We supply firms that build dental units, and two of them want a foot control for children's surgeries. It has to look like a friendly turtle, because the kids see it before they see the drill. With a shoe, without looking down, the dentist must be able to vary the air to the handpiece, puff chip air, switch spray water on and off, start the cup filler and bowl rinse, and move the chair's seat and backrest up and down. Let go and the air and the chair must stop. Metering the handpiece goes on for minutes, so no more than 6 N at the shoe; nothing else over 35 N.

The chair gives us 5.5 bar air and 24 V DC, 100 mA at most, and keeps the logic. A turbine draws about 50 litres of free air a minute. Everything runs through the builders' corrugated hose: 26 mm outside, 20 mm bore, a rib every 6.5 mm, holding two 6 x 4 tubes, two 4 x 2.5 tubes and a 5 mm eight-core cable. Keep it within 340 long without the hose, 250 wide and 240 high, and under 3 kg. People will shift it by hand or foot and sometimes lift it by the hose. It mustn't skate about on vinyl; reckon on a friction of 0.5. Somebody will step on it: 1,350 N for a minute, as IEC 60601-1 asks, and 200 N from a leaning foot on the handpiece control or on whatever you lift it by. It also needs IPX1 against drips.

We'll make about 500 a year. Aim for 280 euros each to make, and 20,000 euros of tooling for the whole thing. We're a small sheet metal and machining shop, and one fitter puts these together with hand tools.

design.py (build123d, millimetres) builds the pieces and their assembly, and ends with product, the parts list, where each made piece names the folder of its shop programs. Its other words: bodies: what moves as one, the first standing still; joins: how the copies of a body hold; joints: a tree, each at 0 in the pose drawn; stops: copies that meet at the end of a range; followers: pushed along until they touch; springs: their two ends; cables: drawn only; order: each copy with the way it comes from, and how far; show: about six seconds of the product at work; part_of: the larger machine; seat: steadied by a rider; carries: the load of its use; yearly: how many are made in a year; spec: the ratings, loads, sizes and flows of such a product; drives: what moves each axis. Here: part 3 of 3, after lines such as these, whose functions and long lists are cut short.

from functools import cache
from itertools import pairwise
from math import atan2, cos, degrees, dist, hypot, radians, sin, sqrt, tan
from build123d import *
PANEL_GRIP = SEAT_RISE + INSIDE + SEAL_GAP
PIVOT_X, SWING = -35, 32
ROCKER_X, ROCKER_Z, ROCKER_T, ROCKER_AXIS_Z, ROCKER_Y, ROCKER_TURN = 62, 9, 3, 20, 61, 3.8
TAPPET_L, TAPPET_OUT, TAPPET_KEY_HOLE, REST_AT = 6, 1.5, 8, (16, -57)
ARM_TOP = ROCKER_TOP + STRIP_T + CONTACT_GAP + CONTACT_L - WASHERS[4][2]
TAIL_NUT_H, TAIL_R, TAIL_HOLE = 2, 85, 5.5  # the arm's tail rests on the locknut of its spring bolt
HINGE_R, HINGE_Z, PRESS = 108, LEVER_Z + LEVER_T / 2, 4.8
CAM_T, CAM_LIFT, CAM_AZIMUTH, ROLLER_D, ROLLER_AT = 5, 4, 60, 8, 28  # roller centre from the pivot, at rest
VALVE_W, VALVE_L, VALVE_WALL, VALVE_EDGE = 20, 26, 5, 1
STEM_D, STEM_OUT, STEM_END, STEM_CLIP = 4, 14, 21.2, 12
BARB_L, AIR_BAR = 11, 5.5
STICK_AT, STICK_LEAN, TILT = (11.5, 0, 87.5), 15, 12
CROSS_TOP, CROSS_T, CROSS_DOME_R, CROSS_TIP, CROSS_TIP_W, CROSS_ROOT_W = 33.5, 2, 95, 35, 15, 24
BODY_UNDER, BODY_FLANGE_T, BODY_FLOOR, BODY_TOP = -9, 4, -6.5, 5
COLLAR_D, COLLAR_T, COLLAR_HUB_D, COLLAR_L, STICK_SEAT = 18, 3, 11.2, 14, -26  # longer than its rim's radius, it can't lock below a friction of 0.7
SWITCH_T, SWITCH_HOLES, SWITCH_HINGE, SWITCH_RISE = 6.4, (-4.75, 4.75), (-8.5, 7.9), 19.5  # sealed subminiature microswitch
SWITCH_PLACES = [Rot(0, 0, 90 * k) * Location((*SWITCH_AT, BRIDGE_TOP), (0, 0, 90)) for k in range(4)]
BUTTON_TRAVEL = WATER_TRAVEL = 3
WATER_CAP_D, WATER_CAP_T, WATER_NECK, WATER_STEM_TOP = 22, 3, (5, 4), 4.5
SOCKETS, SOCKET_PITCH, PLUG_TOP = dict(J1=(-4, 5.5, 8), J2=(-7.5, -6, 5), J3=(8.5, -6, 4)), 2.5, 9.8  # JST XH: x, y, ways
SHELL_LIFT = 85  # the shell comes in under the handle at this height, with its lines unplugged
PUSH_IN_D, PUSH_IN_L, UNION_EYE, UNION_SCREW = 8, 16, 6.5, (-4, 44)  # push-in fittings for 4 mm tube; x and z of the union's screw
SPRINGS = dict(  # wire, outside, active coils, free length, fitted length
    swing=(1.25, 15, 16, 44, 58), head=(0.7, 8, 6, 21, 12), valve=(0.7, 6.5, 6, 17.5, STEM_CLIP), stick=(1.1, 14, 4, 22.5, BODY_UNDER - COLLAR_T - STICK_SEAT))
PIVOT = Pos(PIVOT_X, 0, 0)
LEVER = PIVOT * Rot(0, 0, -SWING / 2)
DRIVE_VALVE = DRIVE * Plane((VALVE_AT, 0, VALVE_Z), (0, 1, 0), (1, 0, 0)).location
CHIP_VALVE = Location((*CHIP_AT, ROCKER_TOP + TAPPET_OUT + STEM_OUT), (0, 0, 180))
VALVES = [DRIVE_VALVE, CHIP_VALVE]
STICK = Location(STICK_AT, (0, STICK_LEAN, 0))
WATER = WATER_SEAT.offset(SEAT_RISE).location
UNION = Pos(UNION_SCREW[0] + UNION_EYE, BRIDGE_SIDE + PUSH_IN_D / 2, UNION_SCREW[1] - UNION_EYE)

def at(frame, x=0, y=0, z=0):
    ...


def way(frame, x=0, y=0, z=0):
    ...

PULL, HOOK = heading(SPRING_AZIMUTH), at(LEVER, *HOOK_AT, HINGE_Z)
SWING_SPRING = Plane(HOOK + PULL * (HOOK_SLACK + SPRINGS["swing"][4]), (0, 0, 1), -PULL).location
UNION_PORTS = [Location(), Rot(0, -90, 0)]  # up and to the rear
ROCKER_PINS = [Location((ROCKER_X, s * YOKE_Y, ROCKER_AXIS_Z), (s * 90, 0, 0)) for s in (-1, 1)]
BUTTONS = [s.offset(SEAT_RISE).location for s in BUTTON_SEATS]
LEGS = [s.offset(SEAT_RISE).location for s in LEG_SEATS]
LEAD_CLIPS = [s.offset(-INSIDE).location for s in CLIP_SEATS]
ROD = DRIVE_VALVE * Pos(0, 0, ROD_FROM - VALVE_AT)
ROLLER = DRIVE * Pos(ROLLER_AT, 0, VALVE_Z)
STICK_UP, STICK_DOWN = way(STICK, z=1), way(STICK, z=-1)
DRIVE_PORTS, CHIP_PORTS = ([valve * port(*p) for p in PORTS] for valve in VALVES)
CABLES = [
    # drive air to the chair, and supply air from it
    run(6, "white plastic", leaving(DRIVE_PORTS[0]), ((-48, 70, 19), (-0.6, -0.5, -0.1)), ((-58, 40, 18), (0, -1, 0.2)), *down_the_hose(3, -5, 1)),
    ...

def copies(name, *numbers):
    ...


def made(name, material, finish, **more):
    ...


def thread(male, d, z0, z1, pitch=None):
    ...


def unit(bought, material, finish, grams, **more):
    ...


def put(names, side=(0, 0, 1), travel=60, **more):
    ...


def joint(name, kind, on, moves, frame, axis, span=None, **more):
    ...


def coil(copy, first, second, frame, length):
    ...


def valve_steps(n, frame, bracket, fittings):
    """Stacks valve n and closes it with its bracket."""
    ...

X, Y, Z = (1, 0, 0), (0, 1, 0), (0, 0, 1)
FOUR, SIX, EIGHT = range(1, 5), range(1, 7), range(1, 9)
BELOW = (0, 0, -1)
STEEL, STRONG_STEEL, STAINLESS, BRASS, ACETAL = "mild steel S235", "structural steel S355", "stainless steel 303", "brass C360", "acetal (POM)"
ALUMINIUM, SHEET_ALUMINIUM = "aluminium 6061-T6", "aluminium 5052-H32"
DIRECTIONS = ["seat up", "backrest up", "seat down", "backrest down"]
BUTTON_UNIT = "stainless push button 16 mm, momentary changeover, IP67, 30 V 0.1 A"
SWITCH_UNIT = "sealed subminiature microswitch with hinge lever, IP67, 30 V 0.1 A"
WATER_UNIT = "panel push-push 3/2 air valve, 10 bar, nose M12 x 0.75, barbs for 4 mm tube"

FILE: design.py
ON_SHELL = ["Shell-1", *[copy for name in ("Button", "Button plunger", "Button seal", "Button nut") for copy in copies(name, 1, 2)],
            *[f"Water {name}-1" for name in ("valve", "stem", "seal", "nut", "cap")], *copies("Lead clip", 1, 2, 3)]

product = {
    "name": "Turtle foot control for a children's dental unit",
    "yearly": 500,
    "part_of": "children's dental unit",
    "pieces": {
        **made("Shell", "ABS", "#0a78dc paint"),
        **made("Base plate", STRONG_STEEL, "black paint"),  # it ties the shell's legs together: a step of 1350 N is 205 MPa beside the spring lug
        **made("Ballast plate", STEEL, "black paint"),
        **made("Leg block", ALUMINIUM, "black paint"),
        **made("Hose saddle", ACETAL, "#d9d2c0 plastic"),
        **made("Hose cap", ACETAL, "#d9d2c0 plastic"),
        **made("Handle", "stainless spring steel 301", "polished stainless steel"),  # 200 N on its tip is 610 MPa, which would set a soft grade
        **made("Handle column", ALUMINIUM, "aluminium"),
        **made("Post", ALUMINIUM, "aluminium"),
        **made("Pivot pin", STAINLESS, "stainless steel"),
        **made("Bush", "phosphor bronze", "bronze"),
        **made("Lever", STRONG_STEEL, "zinc steel"),
        **made("Spring lug", "stainless steel 304", "stainless steel"),
        **made("Cam", ACETAL, "white plastic"),
        **made("Head arm", STAINLESS, "stainless steel"),
        **made("Head cap", "ABS", "#b9bbba plastic"),
        **made("Head sole", "ABS", "#b9bbba plastic"),
        **made("Rocker", STEEL, "black paint"),
        **made("Curved strip", "stainless steel 304", "stainless steel"),
        **made("Rocker yoke", STEEL, "black paint"),
        **made("Rocker pin", STAINLESS, "stainless steel"),
        **made("Drive bracket", SHEET_ALUMINIUM, "anodised aluminium"),
        **made("Chip bracket", SHEET_ALUMINIUM, "anodised aluminium"),
        **made("Rod guide", ACETAL, "white plastic"),
        **made("Push rod", STAINLESS, "stainless steel"),
        **made("Roller", BRASS, "brass"),
        **made("Valve body", ALUMINIUM, "anodised aluminium"),
        **made("Valve stem", STAINLESS, "stainless steel"),
        **made("Valve barrel", BRASS, "brass"),
        **made("Bridge", STRONG_STEEL, "black paint"),
        **made("Nut plate", "stainless steel 304", "stainless steel"),
        **made("Pillar", ALUMINIUM, "aluminium"),
        **made("Joystick body", ALUMINIUM, "black anodised aluminium"),
        **made("Gimbal ring", "phosphor bronze", "bronze"),
        **made("Stick", "stainless steel 17-4PH", "stainless steel"),  # aged to condition H900, for a yield of 1170 MPa
        **made("Centring collar", ACETAL, "black plastic"),  # its bore and face, the gimbal's pins and the other pivots are greased
        **made("Cap holder", "stainless steel 304", "black paint"),
        **made("Cross cap", "stainless steel 304", "polished stainless steel"),
        **made("Water cap", BRASS, "chrome"),
        **made("Connector board", "FR4", "green plastic"),
        **made("Swing spring", "spring steel", "zinc steel"),
        **made("Head spring", "spring steel", "zinc steel"),
        **made("Stick spring", "spring steel", "zinc steel"),
        **made("Valve spring", "stainless steel 304", "stainless steel"),
        # Machine screws and studs that touch no ABS go in with medium thread locker.
        **{name: {"bought": size, **({"finish": "stainless steel"} if size[:3] in ("ISO", "DIN", "TAP") else {})} for name, size in {
            "Foot": "FOOT 15x3", "Shell screw": "ISO7045 M4x12", "Handle screw": "ISO7380 M4x12", "Column screw": "ISO7380 M4x10", "Post screw": "ISO7380 M4x10",
            "Block screw": "ISO7380 M3x12", "Union screw": "ISO7380 M3x12",
            "Pivot screw": "ISO7380 M4x8", "Yoke screw": "ISO7380 M3x5", "Bracket screw": "ISO7380 M3x6", "Bridge screw": "ISO7380 M3x6", "Clip screw": "ISO7380 M4x8",
            "Cam screw": "ISO7380 M3x10", "Valve screw": "ISO7380 M3x10", "Body screw": "ISO7380 M3x10", "Pillar screw": "ISO7380 M3x8", "Board screw": "ISO7380 M3x6",
            "Guide screw": "ISO7380 M3x30", "Contact screw": "ISO7380 M4x14", "Lug screw": "ISO7380 M3x16", "Spring bolt": "ISO4762 M4x25", "Switch screw": "ISO4762 M2x12",
            "Strip screw": "ISO10642 M2x5", "Head screw": "TAPPING 2.2x16", "Set screw": "ISO4026 M3x6", "Tail nut": "ISO4035 M4",
            "Washer M3": "ISO7089 M3", "Washer M4": "ISO7089 M4", "Handle washer": "ISO7089 M4", "Washer M8": "ISO7089 M8", "Standoff": "STANDOFF M3x8",
            "Head dowel": "ISO2338 3x16", "Roller dowel": "ISO2338 3x10", "Stick dowel": "ISO2338 4x22",
            "Rocker clip": "DIN6799 3.2", "Stem clip": "DIN6799 3.2", "Stick clip": "DIN6799 7",
            "Vent O-ring": "ORING 3.8x1.5", "Stem O-ring": "ORING 3.8x1.9", "End O-ring": "ORING 10x1.5"}.items()},
        **{name: unit("set screw ISO 4026 M4 x 6, self-locking with a nylon patch to DIN 267-28", STAINLESS, "stainless steel", 0.4, threads=thread(True, 4, 0, -TAPPET_L))
           for name in ("Tappet screw", "Rest screw")},
        "Hose": unit("corrugated hose 26 x 20", "PVC", "#d5d3d2 plastic", 22, flexible=True),
        "Stop buffer": unit("rubber sleeve 15 x 9.5 x 15", "rubber NBR", "black rubber", 1.7),
        "Lug spacer": unit("plain spacer 7 x 3.2 x 10", "brass", "nickel", 2.6),
        "Gimbal pin": unit("grooved pin ISO 8741 4 x 10", STAINLESS, "stainless steel", 1),
        "Pivot washer": unit("wide washer ISO 7093 M4", "stainless steel 304", "stainless steel", 0.8),
        "Button seal": unit("rubber washer 20 x 16 x 1.5", "rubber NBR", "black rubber", 0.15),
        "Water seal": unit("rubber washer 17 x 12 x 1.5", "rubber NBR", "black rubber", 0.15),
        "Large barb": unit("hose barb M5 with gasket and clamp sleeve, for 6 x 4 tube", "brass", "nickel", 3, threads=thread(True, 5, 0, -3.5)),
        "Small barb": unit("hose barb M5 with gasket and clamp sleeve, for 4 x 2.5 tube", "brass", "nickel", 2.3, threads=thread(True, 5, 0, -3.5)),
        "Port plug": unit("blanking plug M5 with bonded seal", "brass", "nickel", 1.3, threads=thread(True, 5, 0, -3.5)),
        "Push-in fitting": unit("push-in fitting M5 with gasket, for 4 mm tube, 10 bar", "brass", "nickel", 3.5, threads=thread(True, 5, 0, -3.5)),
        "Elbow union": unit("push-in elbow union for 4 mm tube, 10 bar", "PBT-GF30", "black plastic", 3),
        "Microswitch": unit(SWITCH_UNIT, "PBT-GF30", "black plastic", 2),
        "Switch lever": unit(SWITCH_UNIT, "stainless steel 304", "stainless steel", 0.2),
        "Button": unit(BUTTON_UNIT, "stainless steel 304", "polished stainless steel", 12, threads=thread(True, 16, 0, -13, 1)),
        "Button plunger": unit(BUTTON_UNIT, "stainless steel 304", "stainless steel", 3),
        "Button nut": unit("panel nut M16 x 1", "brass", "nickel", 3, threads=thread(False, 16, 0, 3, 1)),
        "Water valve": unit(WATER_UNIT, "brass", "nickel", 32, threads=thread(True, 12, 3.5, -PANEL_GRIP, 0.75)),
        "Water stem": unit(WATER_UNIT, "stainless steel 304", "stainless steel", 1, threads=thread(False, 3, WATER_STEM_TOP, -2)),
        "Water nut": unit("panel nut M12 x 0.75", "brass", "chrome", 1.5, threads=thread(False, 12, 0, 3, 0.75)),
        "Cable clip": unit("nylon cable P-clip 5 mm", "PA6", "black plastic", 0.5),
        "Lead clip": unit("self-adhesive nylon cable clip 12 x 8", "PA6", "black plastic", 0.4),
        **{f"{name} {kind}": unit(f"JST XH {kind}, {ways} ways", "PA6", "white plastic", 0.1 * ways)
           for name, (_, _, ways) in zip(("Chair", "Joystick", "Button"), SOCKETS.values()) for kind in ("socket", "plug")},
    },
    "bodies": {
        "frame": ["Base plate-1"],
        "lever": ["Lever-1", "Bush-1", "Cam-1", *copies("Cam screw", 1, 2), "Head dowel-1", "Tail nut-1", "Washer M4-5", "Spring bolt-1"],
        "head": ["Head arm-1", "Head cap-1", "Head sole-1", *copies("Head screw", 1, 2), "Contact screw-1", "Washer M4-6"],
        "rocker": ["Rocker-1", "Curved strip-1", *copies("Strip screw", 1, 2), "Tappet screw-1"],
        "push rod": ["Push rod-1", "Roller dowel-1"],
        "roller": ["Roller-1"],
        "drive stem": ["Valve stem-1", "Stem clip-1"],
        "chip stem": ["Valve stem-2", "Stem clip-2"],
        "gimbal": ["Gimbal ring-1"],
        "stick": ["Stick-1", "Stick dowel-1", "Washer M8-1", "Stick clip-1", "Cap holder-1", "Set screw-1", "Cross cap-1"],
        "collar": ["Centring collar-1"],
        **{f"{name} lever": [f"Switch lever-{n}"] for n, name in zip(FOUR, DIRECTIONS)},
        "cup plunger": ["Button plunger-1"],
        "bowl plunger": ["Button plunger-2"],
        "water cap": ["Water stem-1", "Water cap-1"],
    },
    "joins": [
        *[[foot, "Base plate-1", "glue"] for foot in copies("Foot", *SIX)],
        ["Ballast plate-1", "Base plate-1", "weld"],  # spot welded before the two are painted
        *[[standoff, "Base plate-1", "press"] for standoff in copies("Standoff", *FOUR)],
        ["Hose-1", "Hose saddle-1", "clamp"], ["Hose-1", "Hose cap-1", "clamp"],
        *[[f"Stop buffer-{n}", f"Post-{n}", "press"] for n in (1, 2)],
        *[[f"Gimbal pin-{n}", "Joystick body-1", "press"] for n in (1, 2)],
        ["Bush-1", "Lever-1", "press"], ["Head dowel-1", "Lever-1", "press"], ["Roller dowel-1", "Push rod-1", "press"], ["Stick dowel-1", "Stick-1", "press"],
        ["Cap holder-1", "Cross cap-1", "weld"],  # TIG round the rim, in a jig that turns the set screw's hole to a lobe; the cross is polished afterwards
        *[[clip, "Shell-1", "glue"] for clip in copies("Lead clip", 1, 2, 3)],
        *[[f"{name} socket-1", "Connector board-1", "solder"] for name in ("Chair", "Joystick", "Button")],
        *[[f"{name} plug-1", f"{name} socket-1", "press"] for name in ("Chair", "Joystick", "Button")],  # a keyed friction lock that a hand undoes
    ],
    "joints": [
        joint("swing", "hinge", "frame", "lever", PIVOT * Pos(0, 0, HINGE_Z), Z, [0, SWING]),
        joint("press", "hinge", "lever", "head", LEVER * Pos(HINGE_R, 0, HINGE_Z), Y, [0, PRESS]),
        joint("rocker", "hinge", "frame", "rocker", Pos(ROCKER_X, 0, ROCKER_AXIS_Z), Y, [0, ROCKER_TURN]),
        joint("push rod", "slide", "frame", "push rod", ROD, Z, [0, CAM_LIFT]),
        joint("roller", "hinge", "push rod", "roller", ROLLER, Z),
        joint("drive valve", "slide", "frame", "drive stem", DRIVE_VALVE, Z, [0, VALVE_L - STEM_END]),
        joint("chip valve", "slide", "frame", "chip stem", CHIP_VALVE, Z, [0, VALVE_L - STEM_END]),
        joint("seat", "hinge", "frame", "gimbal", STICK, Y, [-TILT, TILT]),
        joint("backrest", "hinge", "gimbal", "stick", STICK, X, [-TILT, TILT]),
        joint("collar", "slide", "stick", "collar", STICK * Pos(0, 0, BODY_UNDER), BELOW, [0, 3]),
        *[joint(f"{name} switch", "hinge", "frame", f"{name} lever", STICK * place * Pos(*SWITCH_HINGE, SWITCH_T / 2), BELOW, [0, SWITCH_RISE + 1]) for name, place in zip(DIRECTIONS, SWITCH_PLACES)],
        joint("cup button", "slide", "frame", "cup plunger", BUTTONS[0], BELOW, [0, BUTTON_TRAVEL]),
        joint("bowl button", "slide", "frame", "bowl plunger", BUTTONS[1], BELOW, [0, BUTTON_TRAVEL]),
        joint("water", "slide", "frame", "water cap", WATER, BELOW, [0, WATER_TRAVEL], holds_by=["Water stem-1", "Water valve-1"]),
    ],
    "drives": [],  # the dentist's foot works every axis
    "stops": [
        {"joint": "swing", "at": 0, "between": ["Lever-1", "Stop buffer-1"]},
        {"joint": "swing", "at": SWING, "between": ["Lever-1", "Stop buffer-2"]},
        {"joint": "press", "at": 0, "between": ["Head arm-1", "Tail nut-1"]},
        {"joint": "press", "at": PRESS, "between": ["Head arm-1", "Lever-1"]},
        {"joint": "rocker", "at": 0, "between": ["Rocker-1", "Rest screw-1"]},
        {"joint": "rocker", "at": ROCKER_TURN, "between": ["Rocker-1", "Base plate-1"]},
        *[{"joint": name, "at": s * TILT, "between": ["Stick-1", "Bridge-1"]} for name in ("seat", "backrest") for s in (-1, 1)],
    ],
    "followers": [
        {"joint": "push rod", "between": ["Roller-1", "Cam-1"], "toward": -1},
        {"joint": "drive valve", "between": ["Valve stem-1", "Push rod-1"], "toward": -1},
        {"joint": "rocker", "between": ["Curved strip-1", "Contact screw-1"], "toward": -1},
        {"joint": "chip valve", "between": ["Valve stem-2", "Tappet screw-1"], "toward": -1},
        {"joint": "collar", "between": ["Centring collar-1", "Joystick body-1"], "toward": -1},
        *[{"joint": f"{name} switch", "between": [f"Switch lever-{n}", "Stick-1"], "toward": -1} for n, name in zip(FOUR, DIRECTIONS)],
    ],

    "springs": [
        coil("Swing spring-1", "frame", "lever", SWING_SPRING, SPRINGS["swing"][4]),
        coil("Head spring-1", "head", "lever", LEVER * Pos(TAIL_R, 0, ARM_TOP), SPRINGS["head"][4]),
        *[coil(f"Valve spring-{n}", body, "frame", valve * Pos(0, 0, -STEM_CLIP), STEM_CLIP) for n, body, valve in zip((1, 2), ("drive stem", "chip stem"), VALVES)],
        coil("Stick spring-1", "stick", "collar", STICK * Pos(0, 0, STICK_SEAT), SPRINGS["stick"][4]),
    ],
    # Supply: 24 V DC, 30 mA at most, from the chair on cores 1 and 8 of the cable to socket J1, through the resettable fuse F1 to the contacts' common.
    # The four microswitches (J2) return on cores 2 to 5 to the chair's seat and backrest inputs, the cup and bowl buttons (J3) on cores 6 and 7.
    # Air, 5.5 bar, comes in a 6 x 4 tube to the drive valve; its second inlet feeds the chip air valve, its second outlet the water valve.
    # There is no motor and no stop button.
    "cables": CABLES,
    "order": [
        put("Base plate-1"),
        put("Ballast plate-1", BELOW, 20),
        put(copies("Standoff", *FOUR), BELOW, 20),
        *[{"group": f"stop {n}", "steps": [put(f"Post-{n}"), put(f"Stop buffer-{n}", BELOW, 20)]} for n in (1, 2)], put("@stop 1"), put("@stop 2"),
        put(["Pivot pin-1", "Rocker yoke-1", "Post-3", *copies("Handle column", 1, 2)]),
        put([*copies("Pivot screw", 1, 2), *copies("Post screw", 1, 2, 3), *copies("Column screw", 1, 2)], BELOW, 20),
        put(copies("Yoke screw", 1, 2)),
        {"group": "rocker", "steps": [put("Rocker-1"), put("Curved strip-1"), put([*copies("Strip screw", 1, 2), "Tappet screw-1"], BELOW, 15)]},
        put("Rest screw-1", BELOW, 15), put("@rocker"),
        *[step for n, pin in zip((1, 2), ROCKER_PINS) for step in (put(f"Rocker pin-{n}", way(pin, z=-1), 15), put(f"Rocker clip-{n}", way(pin, x=-1), 12))],
        {"group": "lever", "steps": [
            put("Lever-1"), put("Bush-1", BELOW, 30), put("Cam-1"), put(copies("Cam screw", 1, 2)), put("Tail nut-1"), put("Head arm-1"),
            put("Head dowel-1", way(LEVER, y=1), 25), put("Head spring-1"), put(copies("Washer M4", 5, 6)), put(["Spring bolt-1", "Contact screw-1"]),
            put("Head cap-1"), put("Head sole-1", BELOW, 20), put(copies("Head screw", 1, 2), BELOW, 25)]},
        put("@lever"), put("Pivot washer-1"), put("Pivot screw-3"),
        put("Swing spring-1", PULL, 20), put("Spring lug-1", PULL, 20), put("Lug spacer-1", PULL.rotate(Axis.Z, -90), 10), put("Washer M3-1"), put("Lug screw-1"),
        put(copies("Leg block", *FOUR)), put(copies("Block screw", *EIGHT)), put(copies("Foot", *SIX), BELOW, 10),
        {"group": "push rod", "steps": [put("Push rod-1"), put("Roller-1", way(ROD, z=-1), 20), put("Roller dowel-1", Z, 20)]},
        {"group": "drive valve", "steps": [*valve_steps(1, DRIVE_VALVE, "Drive bracket-1", [*copies("Large barb", 1, 2), "Push-in fitting-1", "Small barb-1"]),
                                           put("Rod guide-1"), put("@push rod", way(ROD, z=-1), 35)]},
        {"put": ["@drive valve"], "path": [way(ROD, z=1) * 4, [0, 0, 60]]},
        put(copies("Washer M3", 2, 3)), put([*copies("Guide screw", 1, 2), *copies("Bracket screw", 1, 2)]),
        {"group": "stick", "steps": [put("Stick-1"), put("Gimbal ring-1", STICK_UP, 40), put("Stick dowel-1", way(STICK, x=1), 30)]},
        {"group": "gimbal", "steps": [
            put("Joystick body-1"), put("@stick", STICK_UP, 60), put("Gimbal pin-1", way(STICK, y=-1), 25), put("Gimbal pin-2", way(STICK, y=1), 25),
            *[put(name, STICK_DOWN, 45) for name in ("Centring collar-1", "Stick spring-1", "Washer M8-1")], put("Stick clip-1", way(STICK, x=-1), 15)]},
        {"group": "joystick", "steps": [
            put("Bridge-1"), put(copies("Pillar", *FOUR), STICK_UP, 40), put(copies("Pillar screw", *FOUR), STICK_DOWN, 15),
            put("@gimbal", STICK_UP, 50), put(copies("Body screw", *FOUR), STICK_UP, 20),
            *[put(names, way(STICK * place, y=-1), 30) for n, place in zip(FOUR, SWITCH_PLACES) for names in ([f"Microswitch-{n}", f"Switch lever-{n}"], f"Nut plate-{n}")],
            put(copies("Switch screw", *EIGHT), STICK_DOWN, 15), put("Elbow union-1", Y, 15), put("Union screw-1", Y, 20)]},
        put("@joystick"), put(copies("Bridge screw", *FOUR)),
        {"group": "board", "steps": [put("Connector board-1"), put([f"{name} socket-1" for name in ("Chair", "Joystick", "Button")], Z, 15)]},
        put("@board"), put(copies("Board screw", *FOUR)),
        {"group": "chip valve", "steps": valve_steps(2, CHIP_VALVE, "Chip bracket-1", [*copies("Small barb", 2, 3), *copies("Port plug", 1, 2)])},
        {"put": ["@chip valve"], "path": [[0, 0, 16], [0, -70, 0]]}, put(copies("Bracket screw", 3, 4)),
        put("Hose saddle-1"), put("Hose-1"), put("Hose cap-1"), put("Handle-1"), put(copies("Handle washer", 1, 2), Z, 10), put(copies("Handle screw", 1, 2), Z, 20),
        put("Cable clip-1", Z, 30), put("Clip screw-1", Z, 30),
        put(["Chair plug-1", "Joystick plug-1"], Z, 20),
        {"group": "shell", "steps": [
            put("Shell-1"),
            *[step for n, button in zip((1, 2), BUTTONS) for step in (
                put([f"Button-{n}", f"Button plunger-{n}"], way(button, z=1), 35), put(f"Button seal-{n}", way(button, z=-1), 25), put(f"Button nut-{n}", way(button, z=-1), 25))],
            put("Water seal-1", way(WATER, z=-1), 15), put(["Water valve-1", "Water stem-1"], way(WATER, z=-1), 20),
            put("Water nut-1", way(WATER, z=1), 15), put("Water cap-1", way(WATER, z=1), 15),
            *[put(f"Lead clip-{n}", way(place, z=-1), 15) for n, place in enumerate(LEAD_CLIPS, 1)]]},
        {"put": ["@shell"], "path": [[0, 0, SHELL_LIFT], [240, 0, 0]]},
        put("Button plug-1", Z, 20, aside={copy: [0, 0, SHELL_LIFT] for copy in ON_SHELL}),  # with the shell's two tubes, before the shell is let down
        *[put(f"{name}-{n}", way(leg, z=1), 20) for name in ("Washer M4", "Shell screw") for n, leg in zip(FOUR, LEGS)],  # dry; a nylon patch holds each screw
        {"group": "cross", "steps": [put("Cross cap-1"), put("Cap holder-1", STICK_DOWN, 20)]},
        put("@cross", STICK_UP, 30),
        {"put": ["Set screw-1"], "path": [way(STICK, x=-1) * 45, [0, 150, 0]]},  # from the side, then in between the rear lobe and the crown
    ],
    "show": [
        {"move": {"seat": TILT}, "seconds": 0.4}, {"move": {"seat": -TILT}, "seconds": 0.5}, {"move": {"seat": 0}, "seconds": 0.3},
        {"move": {"backrest": TILT}, "seconds": 0.4}, {"move": {"backrest": -TILT}, "seconds": 0.5}, {"move": {"backrest": 0}, "seconds": 0.3},
        {"move": {"water": WATER_TRAVEL}, "seconds": 0.3}, {"move": {"water": 0}, "seconds": 0.2},
        {"move": {"swing": SWING}, "seconds": 1.2}, {"move": {"press": PRESS}, "seconds": 0.3}, {"move": {"press": 0}, "seconds": 0.3}, {"move": {"swing": 0}, "seconds": 0.5},
        {"move": {"press": PRESS}, "seconds": 0.3}, {"move": {"press": 0}, "seconds": 0.2},
        {"move": {"cup button": BUTTON_TRAVEL}, "seconds": 0.2}, {"move": {"cup button": 0, "bowl button": BUTTON_TRAVEL}, "seconds": 0.3}, {"move": {"bowl button": 0}, "seconds": 0.2},
    ],
    "carries": [{"on": [copy], "newtons": 1350} for copy in ("Shell-1", "Cross cap-1")],  # a person who steps on it for one minute, IEC 60601-1
    "spec": {
        "grams": 2800,
        "size": [None, 222, 217], "volts": 24, "watts": 0.75, "ip": 1,
        "work": [{"drive": "swing", "by": "foot", "out": "drive valve", "travel": CAM_LIFT, "newtons": 10},
                 {"drive": "press", "by": "foot", "out": "chip valve", "travel": 3.8, "newtons": 10}],
        "loads": [{"on": "Head cap-1", "newtons": 200, "way": BELOW}, {"on": "Cross cap-1", "newtons": 1350, "way": BELOW, "at": at(STICK, z=CROSS_TOP)},
                  *[{"in": f"Valve body-{n}", "bar": AIR_BAR} for n in (1, 2)]],
        "flows": [*[{"of": "air", "bar": AIR_BAR, "in": at(ports[1], z=BARB_L - 2), "out": at(ports[0], z=BARB_L - 2), "open": {name: end}, "shut": {name: 0}, "bore": 1.5}
                    for ports, name, end in ((DRIVE_PORTS, "swing", SWING), (CHIP_PORTS, "press", PRESS))],
                  {"of": "air", "bar": AIR_BAR, "in": at(UNION * UNION_PORTS[0], z=PUSH_IN_L - 2), "out": at(UNION * UNION_PORTS[1], z=PUSH_IN_L - 2), "bore": 1.5}],  # the water signal
    },
}
